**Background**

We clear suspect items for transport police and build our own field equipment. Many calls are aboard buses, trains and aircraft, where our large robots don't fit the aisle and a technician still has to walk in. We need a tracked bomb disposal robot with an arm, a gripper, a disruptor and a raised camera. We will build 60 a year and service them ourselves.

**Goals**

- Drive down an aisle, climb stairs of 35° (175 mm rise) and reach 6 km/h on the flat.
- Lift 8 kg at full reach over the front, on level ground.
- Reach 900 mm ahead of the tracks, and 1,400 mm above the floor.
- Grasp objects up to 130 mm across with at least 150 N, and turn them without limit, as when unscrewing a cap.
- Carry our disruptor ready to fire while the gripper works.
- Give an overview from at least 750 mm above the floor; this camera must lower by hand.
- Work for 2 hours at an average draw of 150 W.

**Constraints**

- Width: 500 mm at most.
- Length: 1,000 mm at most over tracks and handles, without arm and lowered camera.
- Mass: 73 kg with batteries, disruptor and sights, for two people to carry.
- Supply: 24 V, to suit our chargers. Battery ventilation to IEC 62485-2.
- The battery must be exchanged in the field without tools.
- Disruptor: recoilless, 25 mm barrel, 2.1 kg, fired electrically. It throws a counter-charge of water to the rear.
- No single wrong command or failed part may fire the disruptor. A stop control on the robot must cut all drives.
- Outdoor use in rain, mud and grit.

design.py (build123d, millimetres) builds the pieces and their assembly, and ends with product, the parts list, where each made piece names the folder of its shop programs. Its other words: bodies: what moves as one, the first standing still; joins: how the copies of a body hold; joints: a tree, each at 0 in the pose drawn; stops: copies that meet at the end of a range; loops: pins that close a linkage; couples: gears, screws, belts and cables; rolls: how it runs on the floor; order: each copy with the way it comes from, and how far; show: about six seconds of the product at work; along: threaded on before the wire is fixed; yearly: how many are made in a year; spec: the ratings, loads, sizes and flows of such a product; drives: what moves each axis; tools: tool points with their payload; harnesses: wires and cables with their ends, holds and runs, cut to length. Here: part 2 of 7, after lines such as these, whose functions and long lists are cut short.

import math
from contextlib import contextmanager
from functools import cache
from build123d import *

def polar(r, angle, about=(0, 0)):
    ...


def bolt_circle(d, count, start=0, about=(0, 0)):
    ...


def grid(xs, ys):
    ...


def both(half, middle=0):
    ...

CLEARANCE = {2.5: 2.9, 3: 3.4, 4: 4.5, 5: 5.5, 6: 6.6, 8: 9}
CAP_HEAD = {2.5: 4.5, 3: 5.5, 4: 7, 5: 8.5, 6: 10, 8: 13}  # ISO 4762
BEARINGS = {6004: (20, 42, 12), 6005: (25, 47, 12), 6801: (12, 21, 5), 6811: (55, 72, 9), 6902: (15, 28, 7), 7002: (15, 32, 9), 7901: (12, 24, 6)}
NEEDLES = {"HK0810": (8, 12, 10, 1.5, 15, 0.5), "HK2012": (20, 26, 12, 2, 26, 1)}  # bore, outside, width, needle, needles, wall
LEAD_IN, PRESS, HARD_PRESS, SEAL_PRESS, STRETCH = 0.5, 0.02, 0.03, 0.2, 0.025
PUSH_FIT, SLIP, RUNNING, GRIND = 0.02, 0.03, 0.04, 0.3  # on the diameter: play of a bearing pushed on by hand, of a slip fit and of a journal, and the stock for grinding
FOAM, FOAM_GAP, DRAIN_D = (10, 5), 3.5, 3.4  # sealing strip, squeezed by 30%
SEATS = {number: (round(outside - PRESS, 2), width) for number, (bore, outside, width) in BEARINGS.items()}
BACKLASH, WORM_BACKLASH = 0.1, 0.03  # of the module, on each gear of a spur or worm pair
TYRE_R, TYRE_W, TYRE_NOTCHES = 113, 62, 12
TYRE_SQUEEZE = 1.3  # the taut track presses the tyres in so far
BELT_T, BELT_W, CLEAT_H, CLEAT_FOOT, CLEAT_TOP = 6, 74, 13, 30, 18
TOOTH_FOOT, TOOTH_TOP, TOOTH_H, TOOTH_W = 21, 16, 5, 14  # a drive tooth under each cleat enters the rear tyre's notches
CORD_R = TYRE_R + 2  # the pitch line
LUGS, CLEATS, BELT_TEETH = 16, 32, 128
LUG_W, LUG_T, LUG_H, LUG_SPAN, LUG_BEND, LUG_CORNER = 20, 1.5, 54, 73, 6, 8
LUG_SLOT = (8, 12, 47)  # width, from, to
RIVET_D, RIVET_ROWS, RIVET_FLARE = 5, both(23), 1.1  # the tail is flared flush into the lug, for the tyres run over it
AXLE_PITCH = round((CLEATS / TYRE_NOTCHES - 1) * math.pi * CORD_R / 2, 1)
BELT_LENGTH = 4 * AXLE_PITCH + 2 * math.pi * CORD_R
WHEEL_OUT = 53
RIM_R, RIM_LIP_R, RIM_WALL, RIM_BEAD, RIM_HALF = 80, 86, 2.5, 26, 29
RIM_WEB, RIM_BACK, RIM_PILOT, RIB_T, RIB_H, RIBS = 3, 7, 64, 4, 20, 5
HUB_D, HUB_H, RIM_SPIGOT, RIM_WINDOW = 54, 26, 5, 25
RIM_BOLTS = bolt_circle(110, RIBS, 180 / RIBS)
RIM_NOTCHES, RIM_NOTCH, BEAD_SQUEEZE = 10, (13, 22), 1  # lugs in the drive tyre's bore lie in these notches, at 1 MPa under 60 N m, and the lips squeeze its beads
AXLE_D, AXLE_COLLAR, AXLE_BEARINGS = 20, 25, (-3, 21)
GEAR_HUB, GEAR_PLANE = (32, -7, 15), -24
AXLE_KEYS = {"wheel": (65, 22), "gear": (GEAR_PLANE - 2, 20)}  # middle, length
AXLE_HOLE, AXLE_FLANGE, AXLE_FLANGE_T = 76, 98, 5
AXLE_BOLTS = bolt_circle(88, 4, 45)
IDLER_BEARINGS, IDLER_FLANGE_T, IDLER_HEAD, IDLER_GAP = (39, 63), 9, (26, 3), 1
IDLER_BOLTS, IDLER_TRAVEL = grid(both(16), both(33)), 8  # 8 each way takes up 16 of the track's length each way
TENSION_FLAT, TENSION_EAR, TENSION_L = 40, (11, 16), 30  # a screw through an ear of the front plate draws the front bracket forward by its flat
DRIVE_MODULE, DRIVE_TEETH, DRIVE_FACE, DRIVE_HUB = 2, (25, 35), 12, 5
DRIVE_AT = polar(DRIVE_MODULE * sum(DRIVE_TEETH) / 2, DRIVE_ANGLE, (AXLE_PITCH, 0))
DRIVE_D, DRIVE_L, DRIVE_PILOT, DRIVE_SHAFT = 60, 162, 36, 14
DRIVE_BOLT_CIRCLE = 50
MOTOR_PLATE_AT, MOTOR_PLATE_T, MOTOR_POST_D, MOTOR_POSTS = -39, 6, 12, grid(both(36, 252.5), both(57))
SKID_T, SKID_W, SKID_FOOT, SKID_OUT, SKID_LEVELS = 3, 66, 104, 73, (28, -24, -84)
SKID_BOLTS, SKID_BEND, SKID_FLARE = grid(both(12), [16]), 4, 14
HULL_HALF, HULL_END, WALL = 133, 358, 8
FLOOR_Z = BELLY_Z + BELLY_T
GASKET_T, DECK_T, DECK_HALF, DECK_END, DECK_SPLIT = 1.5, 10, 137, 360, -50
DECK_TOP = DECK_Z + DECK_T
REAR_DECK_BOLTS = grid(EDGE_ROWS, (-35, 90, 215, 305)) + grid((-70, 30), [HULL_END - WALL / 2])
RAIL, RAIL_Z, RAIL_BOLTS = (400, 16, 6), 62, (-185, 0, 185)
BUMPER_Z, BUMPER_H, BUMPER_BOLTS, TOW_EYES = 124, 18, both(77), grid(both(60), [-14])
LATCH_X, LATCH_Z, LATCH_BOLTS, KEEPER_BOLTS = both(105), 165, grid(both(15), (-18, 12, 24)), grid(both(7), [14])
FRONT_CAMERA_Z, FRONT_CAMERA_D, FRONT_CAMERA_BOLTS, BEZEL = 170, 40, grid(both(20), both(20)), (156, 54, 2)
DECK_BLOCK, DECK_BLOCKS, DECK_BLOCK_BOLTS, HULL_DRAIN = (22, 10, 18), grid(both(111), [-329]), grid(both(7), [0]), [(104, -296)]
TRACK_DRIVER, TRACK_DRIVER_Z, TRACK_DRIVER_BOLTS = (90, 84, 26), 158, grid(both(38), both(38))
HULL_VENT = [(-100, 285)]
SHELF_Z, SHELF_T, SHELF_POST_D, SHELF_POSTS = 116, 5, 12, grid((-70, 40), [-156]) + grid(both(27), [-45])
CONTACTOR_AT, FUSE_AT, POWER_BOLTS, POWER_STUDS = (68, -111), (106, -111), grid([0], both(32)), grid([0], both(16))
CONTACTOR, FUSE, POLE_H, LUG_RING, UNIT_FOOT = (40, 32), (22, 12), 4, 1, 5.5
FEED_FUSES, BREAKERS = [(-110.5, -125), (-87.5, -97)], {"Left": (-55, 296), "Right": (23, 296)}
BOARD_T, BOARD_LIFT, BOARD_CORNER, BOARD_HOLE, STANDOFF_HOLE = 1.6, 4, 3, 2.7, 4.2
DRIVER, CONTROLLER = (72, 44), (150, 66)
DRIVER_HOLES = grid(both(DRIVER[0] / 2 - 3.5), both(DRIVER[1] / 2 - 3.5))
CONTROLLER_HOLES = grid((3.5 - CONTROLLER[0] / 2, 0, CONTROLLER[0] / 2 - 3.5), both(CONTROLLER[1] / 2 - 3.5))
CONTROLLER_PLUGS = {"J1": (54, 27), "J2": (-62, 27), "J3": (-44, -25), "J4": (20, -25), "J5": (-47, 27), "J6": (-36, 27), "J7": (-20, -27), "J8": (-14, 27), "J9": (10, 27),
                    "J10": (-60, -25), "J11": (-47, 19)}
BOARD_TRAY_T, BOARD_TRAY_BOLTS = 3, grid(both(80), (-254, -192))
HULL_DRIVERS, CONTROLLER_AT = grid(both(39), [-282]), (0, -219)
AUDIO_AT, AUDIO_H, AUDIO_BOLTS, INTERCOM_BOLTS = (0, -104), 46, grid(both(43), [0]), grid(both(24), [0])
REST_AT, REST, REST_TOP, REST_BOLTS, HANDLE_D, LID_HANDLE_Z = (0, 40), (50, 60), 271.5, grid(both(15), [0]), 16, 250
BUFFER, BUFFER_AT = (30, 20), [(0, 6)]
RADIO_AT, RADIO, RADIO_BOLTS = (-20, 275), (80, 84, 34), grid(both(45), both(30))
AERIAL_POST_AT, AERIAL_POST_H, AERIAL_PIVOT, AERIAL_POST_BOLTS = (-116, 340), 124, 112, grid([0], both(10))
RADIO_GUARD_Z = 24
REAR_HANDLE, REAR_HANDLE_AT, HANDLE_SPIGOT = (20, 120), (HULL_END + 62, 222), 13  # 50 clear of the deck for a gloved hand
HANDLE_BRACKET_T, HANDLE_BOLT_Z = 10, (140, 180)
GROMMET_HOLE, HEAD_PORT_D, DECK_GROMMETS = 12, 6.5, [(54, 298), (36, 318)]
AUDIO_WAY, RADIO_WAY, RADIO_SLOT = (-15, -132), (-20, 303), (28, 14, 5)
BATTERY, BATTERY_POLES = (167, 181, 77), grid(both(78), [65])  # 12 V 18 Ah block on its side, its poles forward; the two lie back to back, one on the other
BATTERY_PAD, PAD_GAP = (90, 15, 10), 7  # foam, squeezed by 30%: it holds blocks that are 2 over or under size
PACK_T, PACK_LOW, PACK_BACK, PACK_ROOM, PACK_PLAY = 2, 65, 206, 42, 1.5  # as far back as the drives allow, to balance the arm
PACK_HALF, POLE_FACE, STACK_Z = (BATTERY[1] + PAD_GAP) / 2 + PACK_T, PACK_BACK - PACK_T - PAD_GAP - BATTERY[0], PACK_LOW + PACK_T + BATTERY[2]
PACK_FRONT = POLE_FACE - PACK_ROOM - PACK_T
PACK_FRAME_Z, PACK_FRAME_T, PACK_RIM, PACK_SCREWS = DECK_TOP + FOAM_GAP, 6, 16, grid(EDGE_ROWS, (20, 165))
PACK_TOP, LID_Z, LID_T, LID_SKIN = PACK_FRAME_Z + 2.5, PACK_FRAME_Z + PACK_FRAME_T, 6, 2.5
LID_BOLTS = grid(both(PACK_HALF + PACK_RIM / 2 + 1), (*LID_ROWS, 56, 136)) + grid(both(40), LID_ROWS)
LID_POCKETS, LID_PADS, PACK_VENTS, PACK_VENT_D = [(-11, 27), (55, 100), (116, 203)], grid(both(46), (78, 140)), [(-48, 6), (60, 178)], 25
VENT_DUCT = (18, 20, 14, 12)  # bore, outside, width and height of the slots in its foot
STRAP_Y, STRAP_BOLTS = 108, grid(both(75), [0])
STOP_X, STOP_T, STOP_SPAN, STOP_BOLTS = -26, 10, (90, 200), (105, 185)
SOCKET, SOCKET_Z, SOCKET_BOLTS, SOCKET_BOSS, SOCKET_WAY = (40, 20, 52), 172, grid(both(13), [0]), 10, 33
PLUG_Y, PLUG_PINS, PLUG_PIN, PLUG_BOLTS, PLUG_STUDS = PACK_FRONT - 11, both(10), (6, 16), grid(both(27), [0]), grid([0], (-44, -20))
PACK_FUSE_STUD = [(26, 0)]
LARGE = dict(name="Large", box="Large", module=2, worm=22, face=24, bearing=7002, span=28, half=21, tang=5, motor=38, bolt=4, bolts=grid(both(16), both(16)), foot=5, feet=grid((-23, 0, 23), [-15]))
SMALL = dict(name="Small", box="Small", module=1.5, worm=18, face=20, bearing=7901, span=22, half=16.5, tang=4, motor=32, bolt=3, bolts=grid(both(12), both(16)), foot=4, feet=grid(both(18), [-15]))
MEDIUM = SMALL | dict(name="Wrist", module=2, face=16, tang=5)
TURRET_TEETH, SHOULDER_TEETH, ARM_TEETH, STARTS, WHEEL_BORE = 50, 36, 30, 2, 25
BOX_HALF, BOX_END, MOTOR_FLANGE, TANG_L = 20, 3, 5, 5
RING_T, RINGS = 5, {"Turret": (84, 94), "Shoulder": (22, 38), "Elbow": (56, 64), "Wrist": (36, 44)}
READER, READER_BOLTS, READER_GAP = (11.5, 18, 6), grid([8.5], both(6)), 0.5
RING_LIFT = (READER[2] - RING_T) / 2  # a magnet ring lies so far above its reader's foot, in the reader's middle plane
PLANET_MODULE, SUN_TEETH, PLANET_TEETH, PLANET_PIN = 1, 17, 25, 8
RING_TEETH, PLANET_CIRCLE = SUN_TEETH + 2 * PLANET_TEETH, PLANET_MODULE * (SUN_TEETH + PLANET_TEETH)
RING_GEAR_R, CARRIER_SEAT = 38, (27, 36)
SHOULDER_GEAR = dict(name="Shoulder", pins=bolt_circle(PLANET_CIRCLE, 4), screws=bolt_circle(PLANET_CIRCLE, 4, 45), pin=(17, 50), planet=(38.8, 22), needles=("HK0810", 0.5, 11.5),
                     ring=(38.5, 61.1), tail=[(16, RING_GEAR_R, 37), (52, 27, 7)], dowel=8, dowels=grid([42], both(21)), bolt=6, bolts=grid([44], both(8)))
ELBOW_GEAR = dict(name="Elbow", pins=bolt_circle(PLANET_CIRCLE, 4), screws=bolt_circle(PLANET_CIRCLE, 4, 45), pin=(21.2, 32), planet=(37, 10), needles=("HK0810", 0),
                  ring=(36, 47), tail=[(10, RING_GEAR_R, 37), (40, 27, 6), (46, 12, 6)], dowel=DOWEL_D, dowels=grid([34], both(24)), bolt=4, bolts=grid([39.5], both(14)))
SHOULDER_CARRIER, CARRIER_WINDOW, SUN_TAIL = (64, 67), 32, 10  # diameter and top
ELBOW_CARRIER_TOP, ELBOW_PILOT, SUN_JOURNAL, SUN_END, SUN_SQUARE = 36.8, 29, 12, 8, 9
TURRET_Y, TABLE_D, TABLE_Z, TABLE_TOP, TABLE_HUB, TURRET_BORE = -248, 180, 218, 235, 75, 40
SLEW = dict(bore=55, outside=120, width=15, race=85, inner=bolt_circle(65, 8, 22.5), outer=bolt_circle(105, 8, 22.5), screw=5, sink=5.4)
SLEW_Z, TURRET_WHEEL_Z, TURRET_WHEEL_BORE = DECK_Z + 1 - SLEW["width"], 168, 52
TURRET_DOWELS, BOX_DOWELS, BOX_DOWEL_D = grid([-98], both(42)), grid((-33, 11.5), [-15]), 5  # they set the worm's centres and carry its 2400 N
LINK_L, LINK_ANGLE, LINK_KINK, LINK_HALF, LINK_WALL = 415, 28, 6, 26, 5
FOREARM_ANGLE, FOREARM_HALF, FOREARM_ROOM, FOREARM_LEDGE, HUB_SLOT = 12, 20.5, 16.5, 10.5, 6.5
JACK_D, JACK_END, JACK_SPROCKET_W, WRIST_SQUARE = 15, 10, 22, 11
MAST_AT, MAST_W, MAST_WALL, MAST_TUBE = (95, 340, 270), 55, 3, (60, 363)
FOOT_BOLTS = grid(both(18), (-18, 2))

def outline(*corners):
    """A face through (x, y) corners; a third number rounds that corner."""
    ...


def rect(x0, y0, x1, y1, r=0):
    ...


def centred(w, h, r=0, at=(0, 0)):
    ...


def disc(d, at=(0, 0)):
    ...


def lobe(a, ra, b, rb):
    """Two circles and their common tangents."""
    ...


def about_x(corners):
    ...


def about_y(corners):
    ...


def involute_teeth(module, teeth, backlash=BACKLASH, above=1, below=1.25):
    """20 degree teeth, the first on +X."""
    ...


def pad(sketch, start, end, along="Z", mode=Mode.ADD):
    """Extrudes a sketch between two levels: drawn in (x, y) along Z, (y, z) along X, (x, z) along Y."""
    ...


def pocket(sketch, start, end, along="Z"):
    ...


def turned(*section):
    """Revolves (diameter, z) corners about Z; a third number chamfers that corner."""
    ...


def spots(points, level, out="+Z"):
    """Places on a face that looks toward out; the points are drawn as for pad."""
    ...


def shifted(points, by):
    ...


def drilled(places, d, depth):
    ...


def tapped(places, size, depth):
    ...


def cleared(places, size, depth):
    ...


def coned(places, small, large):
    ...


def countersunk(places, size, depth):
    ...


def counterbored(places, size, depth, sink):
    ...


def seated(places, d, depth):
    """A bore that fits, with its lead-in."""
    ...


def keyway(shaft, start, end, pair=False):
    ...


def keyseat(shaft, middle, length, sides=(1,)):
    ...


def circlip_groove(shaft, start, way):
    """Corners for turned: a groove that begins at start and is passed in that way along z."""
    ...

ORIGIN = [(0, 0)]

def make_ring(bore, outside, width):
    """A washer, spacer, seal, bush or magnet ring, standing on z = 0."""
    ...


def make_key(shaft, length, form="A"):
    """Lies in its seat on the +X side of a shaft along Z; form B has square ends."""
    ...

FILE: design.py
def pack_way(off):
    """The pack's case and socket seen from above, so much larger all round."""
    return about_y([(SOCKET_WAY + off, PACK_FRONT - SOCKET[1] - off, 2), (SOCKET_WAY + off, PACK_FRONT - off, 2), (PACK_HALF + off, PACK_FRONT - off, 2), (PACK_HALF + off, PACK_BACK + off, 2)])


@cache
def make_rear_deck():
    with BuildPart() as deck:
        pad(rect(-DECK_HALF, DECK_SPLIT + FOAM_GAP, DECK_HALF, DECK_END, 4) - outline(*pack_way(PACK_PLAY)), 0, DECK_T)
        tapped(spots(PACK_SCREWS + HULL_VENT, DECK_T), 6, DECK_T)
        cleared(spots(REAR_DECK_BOLTS, DECK_T), 4, DECK_T)
        countersunk(spots(shifted(FOOT_BOLTS, MAST_AT) + shifted(AERIAL_POST_BOLTS, AERIAL_POST_AT), 0, "-Z"), 5, DECK_T)
        tapped(spots(shifted(RADIO_BOLTS, RADIO_AT), DECK_T), 4, DECK_T)
        drilled(spots(DECK_GROMMETS, DECK_T), GROMMET_HOLE, DECK_T)
        pocket(centred(*RADIO_SLOT, RADIO_WAY), 0, DECK_T)
    return deck.part


@cache
def make_side_rail():
    with BuildPart() as rail:
        pad(centred(*RAIL[:2]), 0, RAIL[2])
        cleared(spots(grid(RAIL_BOLTS, [0]), RAIL[2]), 4, RAIL[2])
    return rail.part


@cache
def make_deck_block():
    """A tapped hard point for accessories."""
    with BuildPart() as block:
        pad(centred(*DECK_BLOCK[:2]), 0, DECK_BLOCK[2])
        tapped(spots(DECK_BLOCK_BOLTS, 0, "-Z"), 4, 9)
        tapped(DECK_BLOCK_SCREW, 5, DECK_BLOCK[1])
    return block.part


DECK_BLOCK_SCREW = spots([(0, 11)], -DECK_BLOCK[1] / 2, "-Y")


@cache
def make_camera_bezel():
    with BuildPart() as bezel:
        pad(centred(*BEZEL[:2], 4) - disc(FRONT_CAMERA_D + 0.5), 0, BEZEL[2])
        cleared(spots(FRONT_CAMERA_BOLTS, BEZEL[2]), 3, BEZEL[2])
    return bezel.part


@cache
def make_bumper():
    """The front carrying handle."""
    with BuildPart() as bumper:
        pad(outline(*about_y([(36, -26, 8), (48, 0), (86, 0), (86, -22, 3), (68, -22, 7), (48, -40, 10)])), 0, BUMPER_H)
        counterbored(spots(grid(BUMPER_BOLTS, [BUMPER_H / 2]), -22, "-Y"), 6, 22, 4)
        tapped(spots(TOW_EYES, BUMPER_H), 6, BUMPER_H)
    return bumper.part


@cache
def make_tow_eye():
    with BuildPart() as eye:
        turned((0, -13), (6, -13), (6, 0), (20, 0), (14, 6), (0, 6))
        with Locations((0, 0, 18.2)):
            Torus(14, 4, rotation=(90, 0, 0))
    return eye.part


@cache
def make_deck_latch():
    """Shut; drawn in (x, height), standing out along Z."""
    hook = DECK_TOP + 6 - LATCH_Z
    with BuildPart() as latch:
        pad(centred(37, 56, 3), 0, 2)
        pad(outline((-54, 8), (-54, 11), (-20, 15, 10), (22, 15, 4), (22, 2), (-20, 2), (-24, 9)), -6.5, 6.5, "X")
        pad(rect(-11, -4, 11, hook + 2, 4) - rect(-7.5, 0, 7.5, hook - 2, 1), 8, 12)
        cleared(spots(LATCH_BOLTS, 2), 3, 2)
    return latch.part


@cache
def make_latch_keeper():
    with BuildPart() as keeper:
        pad(rect(-12, -2, 12, 20, 2), 0, 4)
        pad(outline((0, 0), (-15, 0, 2), (-15, 6.5), (-12.5, 6.5), (-12.5, 4), (0, 4)), -6, 6, "X")
        cleared(spots(KEEPER_BOLTS, 4), 3, 4)
    return keeper.part


@cache
def make_front_camera():
    """A lens in a ring of lamps; the flange bears on z = 0 from below."""
    with BuildPart() as camera:
        pad(centred(50, 50, 5), -8, 0)
        turned((0, -26), (34, -26), (34, 0), (FRONT_CAMERA_D, 0), (FRONT_CAMERA_D, 11, 1), (34, 11), (34, 8), (14, 8), (14, 11), (9, 11), (9, 9), (0, 9))
        with Locations(*spots(bolt_circle(24, 10), 8)):
            Cylinder(2.2, 4)
        tapped(spots(FRONT_CAMERA_BOLTS, 0), 3, 8)
    return camera.part


def panel_switch(head):
    """A 16 mm panel switch; the panel's face is z = 0."""
    with BuildPart() as switch:
        turned((0, -28), (15, -28), (15, -12), (16, -12), (16, 0), (20, 0), (20, 2), *head)
    return switch.part


def make_stop_button():
    return panel_switch([(13, 2), (13, 5, 1), (0, 5)])


def make_main_switch():
    return panel_switch([(17, 2), (15, 5), (0, 5)])


def make_arming_switch():
    return panel_switch([(18, 2), (16, 7), (0, 7)])


def make_charge_socket():
    """With its cap on."""
    return panel_switch([(15, 2), (15, 4), (18, 4), (18, 14, 1.5), (0, 14)])


@cache
def make_track_controller():
    w, h, deep = TRACK_DRIVER
    with BuildPart() as unit:
        pad(centred(w, h, 3), 0, 4)
        pad(centred(w, h - 18, 2), 4, deep)
        cleared(spots(TRACK_DRIVER_BOLTS, 4), 4, 4)
    return unit.part


@cache
def make_battery():
    top = BATTERY[0] / 2
    with BuildPart() as battery:
        pad(centred(*BATTERY[:2], 4), 0, BATTERY[2])
        chamfer(battery.edges().group_by(Axis.Z)[0], 2)
        for pole in BATTERY_POLES:
            pocket(centred(30, 30, at=pole), top - POLE_H, top, "X")
            pad(disc(12, pole), top - POLE_H, top, "X")
        tapped(spots(BATTERY_POLES, top, "+X"), 5, 10)
    return battery.part


@cache
def make_battery_pad():
    """Its adhesive is on z = 0."""
    with BuildPart() as foam:
        pad(centred(*BATTERY_PAD[:2]), 0, BATTERY_PAD[2])
    return foam.part


def pack_section(inset=0):
    r = 2 * PACK_T - inset
    return outline((PACK_FRONT + inset, PACK_TOP), (PACK_FRONT + inset, PACK_LOW + inset, r), (PACK_BACK - inset, PACK_LOW + inset, r), (PACK_BACK - inset, PACK_TOP))


PACK_HOLES = {CLEARANCE[4]: grid([STOP_X], STOP_BOLTS) + shifted(SOCKET_BOLTS, (0, SOCKET_Z)), 11.4: shifted(POWER_STUDS, (0, SOCKET_Z))}


@cache
def make_pack_case():
    """Front, floor and back of the pack."""
    with BuildPart() as case:
        pad(pack_section() - pack_section(PACK_T), *both(PACK_HALF - PACK_T), "X")
        for d, points in PACK_HOLES.items():
            drilled(spots(points, PACK_FRONT, "-Y"), d, PACK_T)
    return case.part


@cache
def make_pack_side():
    with BuildPart() as side:
        pad(pack_section(), 0, PACK_T)
    return side.part


def lid_outline():
    return rect(-PACK_HALF - PACK_RIM, PACK_FRONT - PACK_RIM, PACK_HALF + PACK_RIM, PACK_BACK + PACK_RIM, 6)


@cache
def make_pack_frame():
    """The pack hangs by its four ears; the tab in front shuts the socket's way through the deck."""
    with BuildPart() as flange:
        pad(lid_outline() + outline(*pack_way(PACK_PLAY + FOAM[0] + 1)), 0, PACK_FRAME_T)
        for x, y in PACK_SCREWS:
            pad(lobe((math.copysign(PACK_HALF, x), y), 24, (x, y), DECK_HALF - abs(x)), 0, PACK_FRAME_T)
        pocket(rect(-PACK_HALF, PACK_FRONT, PACK_HALF, PACK_BACK), 0, PACK_FRAME_T)
        tapped(spots(LID_BOLTS, PACK_FRAME_T), 4, PACK_FRAME_T)
        cleared(spots(PACK_SCREWS, PACK_FRAME_T), 6, PACK_FRAME_T)
    return flange.part


@cache
def make_pack_seal():
    with BuildPart() as strip:
        pad(outline(*pack_way(PACK_PLAY + FOAM[0])) - outline(*pack_way(PACK_PLAY)), 0, FOAM[1])
    return strip.part


@cache
def make_battery_lid():
    """Two ribs carry the arm rest and the strap."""
    with BuildPart() as lid:
        pad(lid_outline(), 0, LID_T)
        for front, back in LID_POCKETS:
            pocket(rect(3 - PACK_HALF, front, PACK_HALF - 3, back, 11), 0, LID_T - LID_SKIN)
        cleared(spots(LID_BOLTS, LID_T), 4, LID_T)
        countersunk(spots(shifted(REST_BOLTS, REST_AT), 0, "-Z"), 5, LID_T)
        tapped(spots(shifted(STRAP_BOLTS, (0, STRAP_Y)), LID_T), 5, LID_T)
        drilled(spots(PACK_VENTS, LID_T), PACK_VENT_D, LID_T)
    return lid.part


@cache
def make_pack_vent():
    """Open under its rain hood by 3.1 cm2; IEC 62485-2 asks 2.4 each way for twelve 18 Ah cells on boost charge."""
    with BuildPart() as vent:
        turned((0, 12), (34, 12, 2), (34, 9), (30, 9), (30, 2), (34, 2), (34, 0), (PACK_VENT_D, 0), (PACK_VENT_D, -LID_SKIN), (PACK_VENT_D + 3, -LID_SKIN), (PACK_VENT_D - 1, -LID_SKIN - 3),
               (20, -LID_SKIN - 3), (20, 9), (0, 9))
        pocket(centred(40, 13) + centred(13, 40), 3, 9)
    return vent.part


@cache
def make_vent_duct():
    """Pushed into the front vent from below, it leads to the pack's floor; its slotted foot stays open even if it sinks."""
    (bore, outside, wide, high), low = VENT_DUCT, PACK_LOW + PACK_T + 1 - LID_Z - LID_T
    with BuildPart() as duct:
        pad(disc(outside + SEAL_PRESS) - disc(bore), low, 2)
        pocket(rect(-wide / 2, low - 5, wide / 2, low + high, 3), *both(outside), "Y")
    return duct.part


@cache
def make_pack_strap():
    """Lies flat, and slides out of its end caps to take a hand."""
    with BuildPart() as strap:
        pad(centred(2 * STRAP_BOLTS[1][0] - 20, 22), 3, 7)
        for at in STRAP_BOLTS:
            pad(centred(34, 28, 6, at), 0, 10)
        cleared(spots(STRAP_BOLTS, 10), 5, 10)
    return strap.part


@cache
def make_thumb_screw():
    with BuildPart() as screw:
        turned((0, -18), (6, -18, LEAD_IN), (6, 0), (12, 0), (12, 9), (20, 9, LEAD_IN), (20, 16, LEAD_IN), (0, 16))
    return screw.part


@cache
def make_battery_stop():
    """The foam pads push both blocks against it; drawn in (y, height)."""
    with BuildPart() as stop:
        pad(rect(PACK_FRONT + PACK_T, STOP_SPAN[0], POLE_FACE, STOP_SPAN[1], 5), 0, STOP_T)
        tapped(spots(grid(STOP_BOLTS, [STOP_T / 2]), PACK_FRONT + PACK_T, "-X"), 4, 18)
    return stop.part


def stud(at, foot, face, along="Z"):
    """An M5 stud on its boss."""
    pad(disc(11, at), foot, face, along)
    pad(disc(5, at), face, face + 8, along)


@cache
def make_pack_fuse():
    """Its tongue is bolted to the plus pole."""
    with BuildPart() as fuse:
        pad(lobe((0, 0), 6, PACK_FUSE_STUD[0], 6), 0, LUG_RING)
        pad(centred(20, 20, 2, PACK_FUSE_STUD[0]), 0, FUSE[1])
        stud(PACK_FUSE_STUD[0], FUSE[1], FUSE[1] + POLE_H)
        cleared(spots(ORIGIN, LUG_RING), 5, LUG_RING)
    return fuse.part


@cache
def make_pack_socket():
    """Bears on the pack's front at y = 0; its live sleeves lie deep in their holes, which are open downward."""
    wide, deep, high = SOCKET
    with BuildPart() as socket:
        pad(rect(-wide / 2, -deep, wide / 2, 0, 2), *both(high / 2))
        for at in POWER_STUDS:
            stud(at, 0, SOCKET_BOSS, "Y")
        tapped(spots(SOCKET_BOLTS, 0, "+Y"), 4, 10)
        mouths = spots(grid(PLUG_PINS, [PLUG_Y - PACK_FRONT]), -high / 2, "-Z")
        drilled(mouths, PLUG_PIN[0], PLUG_PIN[1] + 1)
        coned(mouths, PLUG_PIN[0], PLUG_PIN[0] + 5)
    return socket.part


@cache
def make_pack_plug():
    """Stands on the shelf; its pins float by 2 each way and find the socket's funnels."""
    (d, long), top = PLUG_PIN, SOCKET_Z - SOCKET[2] / 2 - 1 - SHELF_Z - SHELF_T
    with BuildPart() as plug:
        pad(centred(66, 14, 3), 0, UNIT_FOOT)
        pad(centred(SOCKET[0], 14, 2), 0, top)
        pad(rect(-11, -54, 11, 0, 4), 0, FUSE[1])
        for at in PLUG_STUDS:
            stud(at, FUSE[1], FUSE[1] + POLE_H)
        for x in PLUG_PINS:
            pad(disc(d, (x, 0)), top, top + long)
        chamfer(plug.edges().group_by(Axis.Z)[-1], 1.5)
        cleared(spots(PLUG_BOLTS, UNIT_FOOT), 4, UNIT_FOOT)
    return plug.part


def tapped_post(d, length):
    with BuildPart() as post:
        turned((0, 0), (d, 0, LEAD_IN), (d, length, LEAD_IN), (0, length))
        tapped(spots(ORIGIN, length) + spots(ORIGIN, 0, "-Z"), 5, min(14.5, length / 2 - 1.5))
    return post.part


@cache
def make_shelf_post():
    return tapped_post(SHELF_POST_D, SHELF_Z - FLOOR_Z)


@cache
def make_power_shelf():
    """Carries the pack's plug, and holds fuses and contactor up to their hatches"""
    with BuildPart() as shelf:
        pad(outline((-122, -166, 5), (119, -166, 5), (119, -70, 5), (36, -70, 8), (36, -18, 5), (-36, -18, 5), (-36, -57, 8), (-122, -57, 5)), 0, SHELF_T)
        pocket(rect(-60, -150, 30, -116, 8) + rect(-6, -150, 42, -88, 8), 0, SHELF_T)
        cleared(spots(SHELF_POSTS, SHELF_T), 5, SHELF_T)
        tapped(spots([p for at in (CONTACTOR_AT, FUSE_AT, *FEED_FUSES) for p in shifted(POWER_BOLTS, at)] + shifted(PLUG_BOLTS, (0, PLUG_Y)), SHELF_T), 4, SHELF_T)
    return shelf.part


def stud_unit(width, height):
    """A fuse holder, breaker or contactor: a foot, a body and two M5 studs."""
    with BuildPart() as unit:
        pad(centred(16, 76, 4), 0, UNIT_FOOT)
        pad(centred(width, 52, 4), 0, height)
        for at in POWER_STUDS:
            stud(at, height, height + POLE_H)
        cleared(spots(POWER_BOLTS, UNIT_FOOT), 4, UNIT_FOOT)
    return unit.part


def make_motor_breaker():
    return stud_unit(*FUSE)


def make_contactor():
    return stud_unit(*CONTACTOR)


def make_main_fuse():
    return stud_unit(*FUSE)


def make_feed_fuse():
    return stud_unit(*FUSE)


@cache
def make_board_tray():
    with BuildPart() as tray:
        pad(rect(-85, -306, 85, -184, 4), 0, BOARD_TRAY_T)
        cleared(spots(BOARD_TRAY_BOLTS, BOARD_TRAY_T), 3, BOARD_TRAY_T)
        drilled(spots(shifted(CONTROLLER_HOLES, CONTROLLER_AT) + [p for at in HULL_DRIVERS for p in shifted(DRIVER_HOLES, at)], BOARD_TRAY_T), STANDOFF_HOLE, BOARD_TRAY_T)
    return tray.part


def bare_board(size, holes, pegs=()):
    with BuildPart() as board:
        pad(centred(*size, BOARD_CORNER), 0, BOARD_T)
        drilled(spots(holes, BOARD_T), BOARD_HOLE, BOARD_T)
        for peg in pegs:
            pocket(disc(3, peg), 0, BOARD_T)
    return board.part


@cache
def make_controller_board():
    return bare_board(CONTROLLER, CONTROLLER_HOLES, shifted(grid(both(8, 2.85), [-6]), CONTROLLER_PLUGS["J1"]))  # pegs of a Mega-Fit 2x2 header


@cache
def make_joint_driver_board():
    return bare_board(DRIVER, DRIVER_HOLES)


AUDIO_SCREWS = spots([(-13, 38)], 50, "+X") + spots([(-13, 38)], -50, "-X")


@cache
def make_audio_cover():
    with BuildPart() as cover:
        pad(outline(*about_y([(28, -46, 6), (50, -20, 6), (50, 20, 6), (28, 46, 6)])), 0, AUDIO_H)
        pocket(outline(*about_y([(26, -43, 10), (37, -26, 10), (37, 26, 10), (26, 43, 10)])), 0, AUDIO_H - 3)
        counterbored(spots(AUDIO_BOLTS, AUDIO_H), 4, AUDIO_H, 19)
        tapped(AUDIO_SCREWS, 4, 9)
        drilled(spots(ORIGIN + bolt_circle(14, 6) + bolt_circle(27, 6, 30), AUDIO_H), CLEARANCE[4], 3)  # grille
        drilled(spots([(0, 3)], 46, "+Y"), DRAIN_D, 4)  # drain
    return cover.part


@cache
def make_intercom():
    with BuildPart() as unit:
        pad(centred(56, 14, 3), 0, 3)
        turned((0, 0), (38, 0), (38, 30), (34, 30), (12, 24), (0, 24))
        cleared(spots(INTERCOM_BOLTS, 3), 3, 3)
    return unit.part


@cache
def make_arm_rest():
    (w, long), high = REST, REST_TOP - LID_Z - LID_T
    with BuildPart() as rest:
        pad(outline((-long / 2, 0), (long / 2, 0), (long / 2, high, 8), (-long / 2, high, 8)), -w / 2, w / 2, "X")
        tapped(spots(REST_BOLTS, 0, "-Z"), 5, 19)
        tapped(spots(BUFFER_AT, high), 6, 14)
        counterbored(spots([(0, LID_HANDLE_Z - LID_Z - LID_T)], long / 2, "+Y"), 5, long, 20)
    return rest.part


@cache
def make_rest_buffer():
    d, high = BUFFER
    with BuildPart() as buffer:
        turned((0, -10), (6, -10), (6, 0), (d, 0), (d, high, 1), (0, high))
    return buffer.part


@cache
def make_lid_handle():
    return tapped_post(HANDLE_D, 58)


RADIO_GUARD_SPAN = (AERIAL_POST_AT[0] + 8, MAST_AT[0] - MAST_W / 2 + 8)


@cache
def make_radio_guard():
    """The bar behind the radio; it also braces the aerial post against the mast's foot."""
    return tapped_post(HANDLE_D, RADIO_GUARD_SPAN[1] - RADIO_GUARD_SPAN[0])


@cache
def make_rear_handle():
    d, long = REAR_HANDLE
    with BuildPart() as handle:
        turned(*about_x([(0, long / 2 + HANDLE_BRACKET_T), (HANDLE_SPIGOT + HARD_PRESS, long / 2 + HANDLE_BRACKET_T, LEAD_IN), (HANDLE_SPIGOT + HARD_PRESS, long / 2), (d, long / 2, LEAD_IN)]))
    return handle.part


@cache
def make_handle_bracket():
    """Drawn in (y, height), on the rear plate."""
    y, z = REAR_HANDLE_AT
    with BuildPart() as bracket:
        pad(outline((HULL_END, 130), (HULL_END + 20, 130, 6), (y + 21, z - 4, 14), (y - 2, z + 21, 14), (HULL_END + 20, 201, 20), (HULL_END, 201)), 0, HANDLE_BRACKET_T)
        drilled(spots([REAR_HANDLE_AT], HANDLE_BRACKET_T), HANDLE_SPIGOT, HANDLE_BRACKET_T)
        tapped(spots(grid(HANDLE_BOLT_Z, [HANDLE_BRACKET_T / 2]), HULL_END, "-X"), 6, 16)
    return bracket.part


@cache
def make_radio():
    w, long, high = RADIO
    with BuildPart() as radio:
        pad(centred(w + 20, long - 10, 4), 0, 4)
        pad(centred(w, long, 5), 0, high)
        for y in range(-8, 33, 8):
            pocket(centred(w, 3, at=(0, y)), high - 3, high)
        for x in both(22):
            pad(disc(9, (x, -26)), high, high + 6)
        cleared(spots(RADIO_BOLTS, 4), 4, 4)
    return radio.part


@cache
def make_aerial_post():
    with BuildPart() as post:
        pad(outline(*about_y([(18, 0), (18, 38, 4), (10, 46, 8), (10, AERIAL_POST_H, 9)])), -8, 8, "X")
        tapped(spots(AERIAL_POST_BOLTS, 0, "-Z"), 5, 13)
        counterbored(spots([(0, RADIO_GUARD_Z)], -8, "-X"), 5, 16, 6)
        cleared(spots([(0, AERIAL_PIVOT)], 8, "+X"), 6, 16)
    return post.part


@cache
def make_aerial_holder():
    """Swings on the post; its clamped face is x = 0."""
    with BuildPart() as holder:
        pad(rect(-34, -11, 0, 11, 4), -9, 9)
        tapped(spots(ORIGIN, 0, "+X"), 6, 11)
        tapped(spots([(-22, 0)], 9), 8, 18)
    return holder.part


@cache
def make_star_knob():
    with BuildPart() as knob:
        turned((0, -25), (6, -25), (6, 0), (14, 0), (14, 12), (0, 12))
        pad(outline(*[(*polar(10 if k % 2 else 24, 36 * k), 3) for k in range(10)]), 12, 22)
    return knob.part


@cache
def make_whip_aerial():
    with BuildPart() as aerial:
        turned((0, -22), (8, -22), (8, 0), (20, 0), (20, 44, 2), (9, 48), (8, 226, 2), (0, 226))
    return aerial.part


@cache
def make_stub_aerial():
    with BuildPart() as aerial:
        turned((0, -16), (8, -16), (8, 0), (35, 0), (35, 8), (33, 10), (30, 58, 3), (0, 58))
    return aerial.part


# ======== Running gear
@cache
def make_axle_housing():
    bore, lip = SEATS[6004][0], AXLE_BEARINGS[1] + BEARINGS[6004][2]
    with BuildPart() as housing:
        turned((bore, -WALL, LEAD_IN), (AXLE_HOLE - 0.3, -WALL, 1), (AXLE_HOLE - 0.3, 0), (AXLE_FLANGE, 0), (AXLE_FLANGE, AXLE_FLANGE_T, LEAD_IN), (52, AXLE_FLANGE_T, 2),
               (52, lip + 7, 1), (35, lip + 7, LEAD_IN), (35, lip), (bore, lip), *circlip_groove(bore, AXLE_BEARINGS[0], -1))
        cleared(spots(AXLE_BOLTS, AXLE_FLANGE_T), 5, AXLE_FLANGE_T)
    return housing.part


AXLE_CLIP = GEAR_PLANE - DRIVE_FACE / 2 + GEAR_HUB[1]


@cache
def make_axle():
    collar, hub, end = AXLE_BEARINGS[1] + BEARINGS[6004][2], WHEEL_OUT - RIM_SPIGOT, WHEEL_OUT + HUB_H - 0.5
    with BuildPart() as axle:
        turned((0, end), (AXLE_D, end, LEAD_IN), (AXLE_D, hub), (AXLE_COLLAR, hub, LEAD_IN), (AXLE_COLLAR, collar, LEAD_IN), (AXLE_D + PRESS / 2, collar),
               *circlip_groove(AXLE_D + PRESS / 2, AXLE_CLIP, -1), (AXLE_D + PRESS / 2, AXLE_CLIP - 3, LEAD_IN), (0, AXLE_CLIP - 3))
        for seat in AXLE_KEYS.values():
            keyseat(AXLE_D, *seat)
        tapped(spots(ORIGIN, end), 8, 20)
    return axle.part


def make_bearing_spacer():
    return make_ring(AXLE_D + 0.2, AXLE_COLLAR, AXLE_BEARINGS[1] - AXLE_BEARINGS[0] - BEARINGS[6004][2])


@cache
def make_idler_bracket(cut=True):
    """Slides on the hull's side, to tension the track."""
    (head, deep), nose, bore = IDLER_HEAD, IDLER_BEARINGS[0], AXLE_D - HARD_PRESS
    with BuildPart() as bracket:
        turned((head + 1, 0), (AXLE_FLANGE, 0, LEAD_IN), (AXLE_FLANGE, IDLER_FLANGE_T, LEAD_IN), (38, IDLER_FLANGE_T, 3), (38, nose - 2, 1), (AXLE_COLLAR, nose - 2), (AXLE_COLLAR, nose),
               (bore, nose), (bore, deep + 0.2, LEAD_IN), (head + 1, deep + 0.2))
        if cut:
            for x, y in IDLER_BOLTS:
                pocket(lobe((x - IDLER_TRAVEL, y), CLEARANCE[6] / 2, (x + IDLER_TRAVEL, y), CLEARANCE[6] / 2), 0, IDLER_FLANGE_T)
            pocket(rect(-AXLE_FLANGE, -AXLE_FLANGE, -TENSION_FLAT, AXLE_FLANGE), 0, IDLER_FLANGE_T)
            tapped(spots([(0, IDLER_FLANGE_T / 2)], -TENSION_FLAT, "-X"), 5, 24)
    return bracket.part


@cache
def make_idler_axle():
    """Pressed into its bracket from behind; the end screw clamps the wheel's bearings on it."""
    (head, deep), nose, end = IDLER_HEAD, IDLER_BEARINGS[0], WHEEL_OUT + HUB_H + IDLER_GAP - 0.5
    with BuildPart() as axle:
        turned((0, 0.2), (head, 0.2, LEAD_IN), (head, deep + 0.2), (AXLE_D + PRESS / 2, deep + 0.2), (AXLE_D + PRESS / 2, nose - 4), (AXLE_D - PRESS, nose - 1), (AXLE_D - PRESS, end, LEAD_IN), (0, end))
        tapped(spots(ORIGIN, end), 8, 20)
    return axle.part


def make_idler_spacer():
    return make_ring(AXLE_D + 0.2, AXLE_COLLAR, WHEEL_OUT + HUB_H + IDLER_GAP - IDLER_BEARINGS[1] - BEARINGS[6004][2])


def spur_gear(module, teeth, face, bore, hub=None, cut=True):
    """Teeth from z = 0 to face, or the blank for them; hub: diameter, from, to."""
    pad(involute_teeth(module, teeth) if cut else disc(module * (teeth + 2)), 0, face)
    if hub:
        pad(disc(hub[0]), *hub[1:])
    pocket(disc(bore), -30, 30)


@cache
def make_drive_pinion(cut=True):
    with BuildPart() as pinion:
        spur_gear(DRIVE_MODULE, DRIVE_TEETH[0], DRIVE_FACE, DRIVE_SHAFT + 0.02, (26, -DRIVE_HUB, 0), cut)
        keyway(DRIVE_SHAFT, -DRIVE_HUB, DRIVE_FACE)
    return pinion.part


@cache
def make_drive_gear(cut=True):
    with BuildPart() as gear:
        spur_gear(DRIVE_MODULE, DRIVE_TEETH[1], DRIVE_FACE, AXLE_D + 0.03, GEAR_HUB, cut)
        keyway(AXLE_D, *GEAR_HUB[1:])
    return gear.part


@cache
def make_motor_plate():
    with BuildPart() as plate:
        pad(outline(*about_x([(208.5, 64, 7), (296.5, 64, 7), (296.5, 42, 5), (280.5, 18, 10)])), 0, MOTOR_PLATE_T)
        pocket(disc(DRIVE_PILOT + 0.3, DRIVE_AT) + disc(40, (DRIVE_AT[0], -DRIVE_AT[1])), 0, MOTOR_PLATE_T)
        countersunk(spots(bolt_circle(DRIVE_BOLT_CIRCLE, 4, 45, DRIVE_AT), MOTOR_PLATE_T), 5, MOTOR_PLATE_T)
        countersunk(spots(MOTOR_POSTS, 0, "-Z"), 5, MOTOR_PLATE_T)
    return plate.part

@cache
def make_motor_post():
    return tapped_post(MOTOR_POST_D, -WALL - MOTOR_PLATE_AT - MOTOR_PLATE_T)


DRIVE_SEAT = GEAR_PLANE - DRIVE_FACE / 2 - MOTOR_PLATE_AT


@cache
def make_drive_motor():
    with BuildPart() as motor:
        turned((0, -DRIVE_L), (DRIVE_D - 4, -DRIVE_L, 2), (DRIVE_D - 4, -130), (DRIVE_D, -130), (DRIVE_D, 0, 1), (DRIVE_PILOT, 0), (DRIVE_PILOT, 3), (17.1, 3), (17.1, -15), (0, -15))
        tapped(spots(bolt_circle(DRIVE_BOLT_CIRCLE, 4, 45), 0), 5, 12)
    return motor.part


@cache
def make_drive_motor_shaft():
    """With its key."""
    start, end = DRIVE_SEAT - DRIVE_HUB, DRIVE_SEAT + DRIVE_FACE
    with BuildPart() as shaft:
        turned((0, -15), (17, -15), (17, start), (DRIVE_SHAFT, start), *circlip_groove(DRIVE_SHAFT, end, 1), (DRIVE_SHAFT, end + 3, LEAD_IN), (0, end + 3))
        add(Pos(0, 0, (start + end) / 2) * make_key(DRIVE_SHAFT, end - start - 1))
    return shaft.part


RIM_EDGE = [(2 * RIM_R, 0, LEAD_IN), (2 * RIM_R, RIM_BEAD), (2 * RIM_LIP_R, RIM_BEAD), (2 * RIM_LIP_R, RIM_HALF, 1), (2 * (RIM_R - RIM_WALL), RIM_HALF, 2)]


def dished_rim(bore, spigot, cut):
    """Dished between five ribs; z = 0 is the wheel's middle. bore: its corners, from the outside in."""
    inside = RIM_R - RIM_WALL
    turned(*bore, (RIM_PILOT - 0.1, -spigot, LEAD_IN), (RIM_PILOT - 0.1, 0), *RIM_EDGE, (2 * inside, RIB_H), (HUB_D, RIB_H), (HUB_D, HUB_H))
    if not cut:
        return pad(disc(2 * inside) - disc(HUB_D), RIB_H, HUB_H)
    root = polar(RIB_T / 2 / math.sin(math.pi / RIBS), 180 / RIBS)
    dish = ((disc(2 * inside - 1) - disc(HUB_D + 1)) & outline(root, polar(200, 0, root), polar(200, 360 / RIBS, root))).face()
    dish = dish.fillet_2d(6.5, dish.vertices())
    for k in range(RIBS):
        pocket(Rot(0, 0, k * 360 / RIBS) * dish, RIM_WEB, RIB_H)
    cleared(spots(RIM_BOLTS, RIM_WEB), 6, RIM_WEB)


@cache
def make_outer_rim(cut=True):
    with BuildPart() as rim:
        dished_rim([(AXLE_D + SLIP, HUB_H), (AXLE_D + SLIP, -RIM_SPIGOT, LEAD_IN)], RIM_SPIGOT, cut)
        if cut:
            keyway(AXLE_D, -RIM_SPIGOT, HUB_H)
    return rim.part


@cache
def make_idler_rim(cut=True):
    (seat, wide), (inner, outer) = SEATS[6004], (z - WHEEL_OUT for z in IDLER_BEARINGS)
    with BuildPart() as rim:
        dished_rim([(seat, HUB_H, LEAD_IN), (seat, outer), (37, outer), (37, inner + wide), (seat, inner + wide), (seat, inner, LEAD_IN)], -inner, cut)
    return rim.part


def inner_rim():
    turned((RIM_PILOT, 0, LEAD_IN), *RIM_EDGE, (2 * (RIM_R - RIM_WALL), RIM_BACK), (RIM_PILOT, RIM_BACK))
    tapped(spots(RIM_BOLTS, RIM_BACK), 6, RIM_BACK)
    drilled(spots(bolt_circle(124, RIBS, -14) + bolt_circle(124, RIBS, 14), RIM_BACK), RIM_WINDOW, RIM_BACK)  # lightening holes


def rim_notches(play=0):
    r = (RIM_NOTCH[0] - play) / 2
    return Sketch([Rot(0, 0, k * 360 / RIM_NOTCHES) * lobe((RIM_R - RIM_WALL, 0), r, (RIM_LIP_R, 0), r) for k in range(RIM_NOTCHES)])


@cache
def make_inner_rim():
    with BuildPart() as rim:
        inner_rim()
    return rim.part


@cache
def make_notched_rim():
    """The inner half of a driven wheel."""
    with BuildPart() as rim:
        inner_rim()
        pocket(rim_notches(), 0, RIM_NOTCH[1])
    return rim.part


def tyre(shoulder, bead=RIM_BEAD):
    wall = [(RIM_R * (1 - STRETCH), bead), (RIM_LIP_R + 0.5, bead), (RIM_LIP_R + 2, TYRE_W / 2 - 1), (93, TYRE_W / 2 - 1), (94, TYRE_W / 2), (98, TYRE_W / 2), (99, TYRE_W / 2 - 0.8), (100, TYRE_W / 2),
            (TYRE_R + TYRE_SQUEEZE, TYRE_W / 2, shoulder)]
    revolve(Plane.XZ * outline(*about_x(wall)), Axis.Z)


@cache
def make_tyre():
    with BuildPart() as plain:
        tyre(13)
        pocket(disc(3 * TYRE_R) - disc(2 * (TYRE_R - TOOTH_H - 2)), *both(TOOTH_W / 2 + 1))
    return plain.part


@cache
def make_drive_tyre():
    with BuildPart() as notched:
        tyre(6, RIM_BEAD + BEAD_SQUEEZE)
        pad(rim_notches(0.2), 0.5 - RIM_NOTCH[1], 0)
        with PolarLocations(TYRE_R, TYRE_NOTCHES, 180 / TYRE_NOTCHES):
            Box(2 * (TOOTH_H + 2), TOOTH_FOOT + 2, TYRE_W, mode=Mode.SUBTRACT)
    return notched.part


def along_belt(count, phase=0):
    """Even places round the inside of the belt, X along it and Y outward, from the top of the middle wheel."""
    places = []
    for k in range(count):
        half, s = divmod((k + phase) * BELT_LENGTH / count + AXLE_PITCH, BELT_LENGTH / 2)
        turn = math.degrees(max(s - 2 * AXLE_PITCH, 0) / CORD_R)
        places.append(Rot(0, 0, 180 * half) * Pos(min(s - AXLE_PITCH, AXLE_PITCH), 0) * Rot(0, 0, -turn) * Pos(0, TYRE_R))
    return places


RIVETS = [lug * spot for lug in along_belt(LUGS) for spot in spots(grid([0], RIVET_ROWS), BELT_T, "+Y")]


@cache
def make_track(cut=True):
    # Two plies of polyester cord, laid into the mould, carry the pull; they aren't drawn
    loop = lambda r: lobe((-AXLE_PITCH, 0), r, (AXLE_PITCH, 0), r)
    cleat = outline(*about_y([(CLEAT_FOOT / 2, BELT_T - 2), (CLEAT_TOP / 2, BELT_T + CLEAT_H)]))
    gaps = [at * (centred(5, 2 * LUG_T) if k % (BELT_TEETH // LUGS) else centred(LUG_W + 0.6, 2 * LUG_T)) for k, at in enumerate(along_belt(BELT_TEETH))]
    tooth = outline(*about_y([(TOOTH_TOP / 2, -TOOTH_H), (TOOTH_FOOT / 2, 0), (TOOTH_FOOT / 2, BELT_T / 2)]))
    with BuildPart() as track:
        pad(loop(TYRE_R + BELT_T) + [at * cleat for at in along_belt(CLEATS, 0.5)] - loop(TYRE_R) - gaps, *both(BELT_W / 2))
        pad(Sketch([at * tooth for at in along_belt(CLEATS, 0.5)]), *both(TOOTH_W / 2))
        if cut:
            drilled(RIVETS, RIVET_D + 0.1, BELT_T)
    return track.part


@cache
def make_guide_lug():
    """A strip across the belt, its slotted ends turned in beside the tyres."""
    half, (slot, near, far) = LUG_SPAN / 2, LUG_SLOT
    with BuildPart() as lug:
        pad(outline(*about_x([(LUG_T, half, LUG_BEND + LUG_T), (-LUG_H, half), (-LUG_H, half - LUG_T), (0, half - LUG_T, LUG_BEND)])), *both(LUG_W / 2), "X")
        pad(outline(*about_y([(LUG_W / 2, -LUG_H, LUG_CORNER), (LUG_W / 2, 5)])), -half, half, mode=Mode.INTERSECT)
        pocket(lobe((0, -near - slot / 2), slot / 2, (0, slot / 2 - far), slot / 2), -half, half)
        drilled(spots(grid([0], RIVET_ROWS), LUG_T, "+Y"), RIVET_D + 0.1, LUG_T)
        coned(spots(grid([0], RIVET_ROWS), 0, "-Y"), RIVET_D + 0.1, RIVET_D + 0.1 + 2 * RIVET_FLARE)
    return lug.part


@cache
def make_track_rivet():
    """As set on the bench press."""
    with BuildPart() as rivet:
        turned((3.5, 1.8), (9, 1.8), (16, 0.6), (16, 0), (RIVET_D, 0), (RIVET_D, RIVET_FLARE + 0.05 - BELT_T), (RIVET_D + 0.1 + 2 * RIVET_FLARE, -BELT_T), (3.5, -BELT_T, 0.8))
    return rivet.part


@cache
def make_skid():
    """Backs the track between two wheels; z = 0 lies on the hull."""
    (top, shelf, foot), t, r = SKID_LEVELS, SKID_T, SKID_BEND
    with BuildPart() as skid:
        pad(outline((top, 0), (shelf - t, 0, r + t), (shelf - t, SKID_OUT - t, r), (foot, SKID_OUT - t), (foot, SKID_OUT), (shelf, SKID_OUT, r + t), (shelf, t, r), (top, t)), *both(SKID_FOOT / 2), "X")
        pad(outline(*about_y([(SKID_FOOT / 2, foot, 5), (SKID_W / 2, shelf - SKID_FLARE), (SKID_W / 2, top, 5)])), 0, SKID_OUT, mode=Mode.INTERSECT)
        cleared(spots(SKID_BOLTS, t), 5, t)
    return skid.part


@cache
def make_skid_gusset():
    with BuildPart() as gusset:
        pad(outline((6, 0), (60, 0), (60, 3), (3, 46), (0, 46), (0, 6)), 0, SKID_T)
    return gusset.part


def make_end_washer():
    return make_ring(CLEARANCE[8], 36, 3)


# ======== Worm stages
def centres(stage, teeth):
    return (stage["module"] * teeth + stage["worm"]) / 2


def worm_end(stage):
    return stage["span"] + BEARINGS[stage["bearing"]][2]


def worm_groove(stage):
    """Root diameter, and the groove's width there."""
    m = stage["module"]
    return stage["worm"] - 2.5 * m, m * (math.pi / 2 + WORM_BACKLASH - 2.5 * math.tan(math.radians(20)))


def worm(stage):
    """Two right-hand starts, on two journals; the motor's tang enters the slot at +Z."""
    m, span, end, journal = stage["module"], stage["span"], worm_end(stage), BEARINGS[stage["bearing"]][0] + PRESS / 2
    (root, floor), tip, lead = worm_groove(stage), stage["worm"] + 2 * m, STARTS * math.pi * m
    thread, mouth = span - 5 * m, floor / 2 + 2.5 * m * math.tan(math.radians(20))
    groove = Plane.XZ * outline(*about_x([(root / 2, floor / 2), (root / 2 + 2.5 * m, mouth)]))
    turn = Solid.sweep(groove, Wire([Edge.make_helix(lead, lead, stage["worm"] / 2)]), is_frenet=True)
    with BuildPart() as shaft:
        turned(*about_x([(0, end), (journal, end, LEAD_IN), (journal, span), (root - 0.2, span), (root - 0.2, thread), (tip, thread)]))
        for start, k in grid(range(STARTS), range(-2, 2)):
            add(Pos(0, 0, k * lead) * Rot(0, 0, start * 360 / STARTS) * turn, mode=Mode.SUBTRACT)
        for side in (-1, 1):
            pad(disc(journal + 3), side * (span - 2), side * span)
        pocket(centred(tip, stage["tang"] + 0.06), end - TANG_L - 0.5, end)
    return shaft.part


def box_bore(stage):
    """Bored to H7: the bearings slide in by hand, so that the motor's spigot can set them."""
    return BEARINGS[stage["bearing"]][1] + PRESS / 2


def worm_box(stage, teeth, dowels=()):
    """Carries the worm's thrust bearings and the motor, screwed between the link's walls; the worm lies along X, the wheel dips in from +Y."""
    end, bore = worm_end(stage) + BOX_END, box_bore(stage)
    with BuildPart() as box:
        pad(centred(2 * end, 2 * BOX_HALF), *both(stage["half"]))
        pocket(disc(stage["module"] * (teeth + 3) + 1.2, (0, centres(stage, teeth))), *both(stage["half"]))
        seated(spots(ORIGIN, end, "+X"), bore, 2 * end - BOX_END)
        drilled(spots(ORIGIN, end, "+X"), round(bore - 5), 2 * end)
        tapped(spots([(y, z) for z, y in stage["bolts"]], end, "+X"), stage["bolt"], 11)
        tapped(spots(stage["feet"], stage["half"]) + spots(stage["feet"], -stage["half"], "-Z"), stage["foot"], 9.5)
        if dowels:
            drilled(spots(dowels, -stage["half"], "-Z"), BOX_DOWEL_D - PRESS, 8)
    return box.part


def joint_motor(stage, length):
    """Planetary gear motor with brake and encoder; its spigot shuts the worm's bearings in."""
    # Shims under the spigot take all end play out of them; they aren't drawn
    d, bore = stage["motor"], BEARINGS[stage["bearing"]][1]
    with BuildPart() as motor:
        pad(centred(2 * stage["half"] - 1, 2 * BOX_HALF, 2), -MOTOR_FLANGE, 0)
        turned((0, -length), (d - 3, -length, 1), (d - 3, 30 - length), (d, 30 - length), (d, 0), (bore - 0.05, 0), (bore - 0.05, BOX_END, LEAD_IN), (bore - 5, BOX_END), (bore - 5, 0), (0, 0))
        drilled(spots(ORIGIN, 0), 2.4 * stage["tang"] + 0.1, 12)
        cleared(spots(stage["bolts"], 0), stage["bolt"], MOTOR_FLANGE)
    return motor.part


def joint_motor_shaft(stage):
    with BuildPart() as shaft:
        pad(disc(2.4 * stage["tang"]), -12, BOX_END)
        pad(disc(2.4 * stage["tang"]) & centred(20, stage["tang"]), BOX_END, BOX_END + TANG_L)
    return shaft.part


def wheel_teeth(stage, teeth):
    """Teeth at the worm's lead angle, with a throat that wraps the worm."""
    # Their maker cuts the flanks hollow with a hob like the worm, for contact along lines; they are drawn as plain helices
    m, face = stage["module"], stage["face"]
    twist = math.degrees(2 * STARTS * face / stage["worm"] / teeth)
    add(Solid.extrude_linear_with_rotation(Pos(0, 0, -face / 2) * Rot(0, 0, -twist / 2) * involute_teeth(m, teeth, WORM_BACKLASH, 1.4), (0, 0, -face / 2), (0, 0, face), twist))
    Torus(centres(stage, teeth), stage["worm"] / 2 - m, rotation=(0, 0, 180 / teeth), mode=Mode.SUBTRACT)


@cache
def make_large_worm():
    return worm(LARGE)


@cache
def make_small_worm():
    return worm(SMALL)


@cache
def make_wrist_worm():
    return worm(MEDIUM)


@cache
def make_large_worm_box():
    return worm_box(LARGE, TURRET_TEETH, BOX_DOWELS)


@cache
def make_small_worm_box():
    return worm_box(MEDIUM, ARM_TEETH)


@cache
def make_turret_worm_wheel():
    face = LARGE["face"] / 2
    with BuildPart() as wheel:
        wheel_teeth(LARGE, TURRET_TEETH)
        pocket(disc(80), 2, face)
        pocket(disc(TURRET_WHEEL_BORE), -face, face)
        cleared(spots(SLEW["inner"], 2), 5, 2 + face)
    return wheel.part


@cache
def make_turret_hub():
    """Between the slewing bearing and the worm wheel, with the seat of the magnet ring; z is the height above the floor."""
    low, seat, bore = TURRET_WHEEL_Z + LARGE["face"] / 2, RINGS["Turret"][0] - SLIP, TURRET_BORE + 4
    with BuildPart() as hub:
        turned((bore, low - 4, 1), (TURRET_WHEEL_BORE - RUNNING, low - 4, LEAD_IN), (TURRET_WHEEL_BORE - RUNNING, low), (seat + 4, low), (seat + 4, TURRET_READER_Z + RING_LIFT),
               (seat, TURRET_READER_Z + RING_LIFT), (seat, SLEW_Z - 3, LEAD_IN), (TABLE_HUB, SLEW_Z - 3), (TABLE_HUB, SLEW_Z), (SLEW["bore"] - RUNNING, SLEW_Z),
               (SLEW["bore"] - RUNNING, SLEW_Z + 3, LEAD_IN), (bore, SLEW_Z + 3, 1))
        cleared(spots(SLEW["inner"], SLEW_Z), 5, SLEW_Z - low)
    return hub.part


def keyed_wheel(stage, teeth, bore, hub=0):
    """Bores of 25 have two keys."""
    ends = both(stage["face"] / 2 + 0.5)
    with BuildPart() as wheel:
        wheel_teeth(stage, teeth)
        if hub:
            pad(disc(hub), *ends)
        pocket(disc(bore + SLIP), *ends)
        keyway(bore, *ends, bore == WHEEL_BORE)
    return wheel.part


@cache
def make_shoulder_worm_wheel():
    return keyed_wheel(LARGE, SHOULDER_TEETH, WHEEL_BORE, 35)


@cache
def make_arm_worm_wheel():
    return keyed_wheel(SMALL, ARM_TEETH, JACK_D, 19)


@cache
def make_wrist_worm_wheel():
    return keyed_wheel(MEDIUM, ARM_TEETH, WHEEL_BORE)


@cache
def make_angle_reader():
    """Looks toward -X at a magnet ring."""
    with BuildPart() as reader:
        pad(rect(0, -READER[1] / 2, READER[0], READER[1] / 2, 2), 0, READER[2])
        cleared(spots(READER_BOLTS, READER[2]), 2.5, READER[2])
    return reader.part


def reader_bolts(ring, at, way):
    return [(at[0] + way * (RINGS[ring][1] / 2 + READER_GAP + x), at[1] + y) for x, y in READER_BOLTS]


def box_bolts(stage, teeth, at, way):
    return [(at[0] + x, at[1] + way * (y - centres(stage, teeth))) for x, y in stage["feet"]]


# ======== Planetary stages
def sun_teeth(start, stop, cut):
    pad(involute_teeth(PLANET_MODULE, SUN_TEETH) if cut else disc(PLANET_MODULE * (SUN_TEETH + 2)), start, stop)


def planet(gear, cut):
    with BuildPart() as part:
        spur_gear(PLANET_MODULE, PLANET_TEETH, gear["planet"][1], NEEDLES[gear["needles"][0]][1] - (PRESS if cut else GRIND), cut=cut)
    return part.part


def ring_gaps():
    """The inside of a ring gear, the first gap on +X."""
    return involute_teeth(PLANET_MODULE, RING_TEETH, -BACKLASH, 1.25, 1)


def ring_gear(gear, cut):
    """Dowels in its tail, toward +X, carry the torque."""
    low, top = gear["ring"]
    pad(outline(*about_x([(-RING_GEAR_R, RING_GEAR_R, RING_GEAR_R), *gear["tail"]])), low, top)
    pocket(ring_gaps() if cut else disc(PLANET_MODULE * (RING_TEETH - 2) - 0.2), low, top)
    drilled(spots(gear["dowels"], top), gear["dowel"] + SLIP, top - low)
    cleared(spots(gear["bolts"], top), gear["bolt"], top - low)


@cache
def make_shoulder_planet(cut=True):
    return planet(SHOULDER_GEAR, cut)


@cache
def make_elbow_planet(cut=True):
    return planet(ELBOW_GEAR, cut)


@cache
def make_shoulder_ring_gear(cut=True):
    with BuildPart() as part:
        ring_gear(SHOULDER_GEAR, cut)
    return part.part


@cache
def make_elbow_ring_gear(cut=True):
    low, top = ELBOW_GEAR["ring"]
    with BuildPart() as part:
        ring_gear(ELBOW_GEAR, cut)
        tapped(spots(reader_bolts("Elbow", (0, 0), 1), top), 2.5, 6.5)
    return part.part


@cache
def make_shoulder_carrier(cut=True):
    """A cage on the link's right side, which is also its journal; the planets' pins run on into the link as dowels."""
    (d, top), (low, high), journal, seat = SHOULDER_CARRIER, SHOULDER_GEAR["ring"], BEARINGS[6811][0] + PRESS / 2, CARRIER_SEAT[1]
    with BuildPart() as carrier:
        turned((0, LINK_HALF), (journal, LINK_HALF, LEAD_IN), (journal, seat), (journal + 4, seat), (journal + 4, seat + 0.5), (d, seat + 0.5), (d, top, LEAD_IN), (0, top))
        drilled(spots(ORIGIN, LINK_HALF, "-Z"), 21, high - LINK_HALF)
        drilled(spots(ORIGIN, top), SUN_TAIL + 2, top - high)
        if cut:
            for along in "XY":
                pocket(rect(-CARRIER_WINDOW / 2, low, CARRIER_WINDOW / 2, high, 3.2), *both(d / 2), along)
            drilled(spots(SHOULDER_GEAR["pins"], top), PLANET_PIN - PRESS, top - LINK_HALF)
            tapped(spots(SHOULDER_GEAR["screws"], LINK_HALF, "-Z"), 6, 10.5)
    return carrier.part


@cache
def make_sun_bush():
    low, top = SHOULDER_GEAR["ring"][1], SHOULDER_CARRIER[1]
    with BuildPart() as bush:
        turned((SUN_TAIL + RUNNING, low), (SUN_TAIL + 2 + HARD_PRESS, low), (SUN_TAIL + 2 + HARD_PRESS, top), (18, top), (18, top + 1), (SUN_TAIL + RUNNING, top + 1))
    return bush.part


@cache
def make_elbow_carrier(cut=True):
    """Screwed to the link's fork, into which the planets' pins run on as dowels; its stub slides into the forearm's bearing, and is the elbow's pivot."""
    inner, stub, journal, top = FOREARM_HALF - BEARINGS[6005][2], BEARINGS[6005][0] - PUSH_FIT, BEARINGS[6811][0] + PRESS / 2, ELBOW_CARRIER_TOP
    with BuildPart() as carrier:
        turned((0, inner), (stub, inner, LEAD_IN), (stub, FOREARM_HALF), (ELBOW_PILOT - RUNNING, FOREARM_HALF, LEAD_IN), (ELBOW_PILOT - RUNNING, LINK_HALF), (journal, LINK_HALF, LEAD_IN),
               (journal, CARRIER_SEAT[1]), (journal + 4, CARRIER_SEAT[1]), (journal + 4, top), (0, top))
        seated(spots(ORIGIN, top), SUN_END + 2, 16)
        if cut:
            drilled(spots(ELBOW_GEAR["pins"], top), PLANET_PIN - HARD_PRESS, top - LINK_HALF)
            counterbored(spots(ELBOW_GEAR["screws"], top), 5, top - LINK_HALF, 5.7)
    return carrier.part


@cache
def make_carrier_plate(cut=True):
    """Pressed on the elbow's planet pins, with holes for a puller; it bears the sun gear, and its rim is the magnet ring's seat."""
    with BuildPart() as plate:
        turned((0, 0), (RINGS["Elbow"][0] - SLIP, 0), (RINGS["Elbow"][0] - SLIP, RING_T, LEAD_IN), (0, RING_T))
        if cut:
            drilled(spots(ORIGIN, RING_T), SUN_JOURNAL + 2, RING_T)
            drilled(spots(ELBOW_GEAR["pins"], RING_T), PLANET_PIN - HARD_PRESS, RING_T)
            drilled(spots(ELBOW_GEAR["screws"], RING_T), CAP_HEAD[5] + 1, RING_T)
    return plate.part


# ======== Turret
TURRET_BOX_TOP = TURRET_WHEEL_Z + LARGE["half"]
TURRET_BOX_BOLTS = [(y, x) for x, y in box_bolts(LARGE, TURRET_TEETH, (0, 0), 1)]
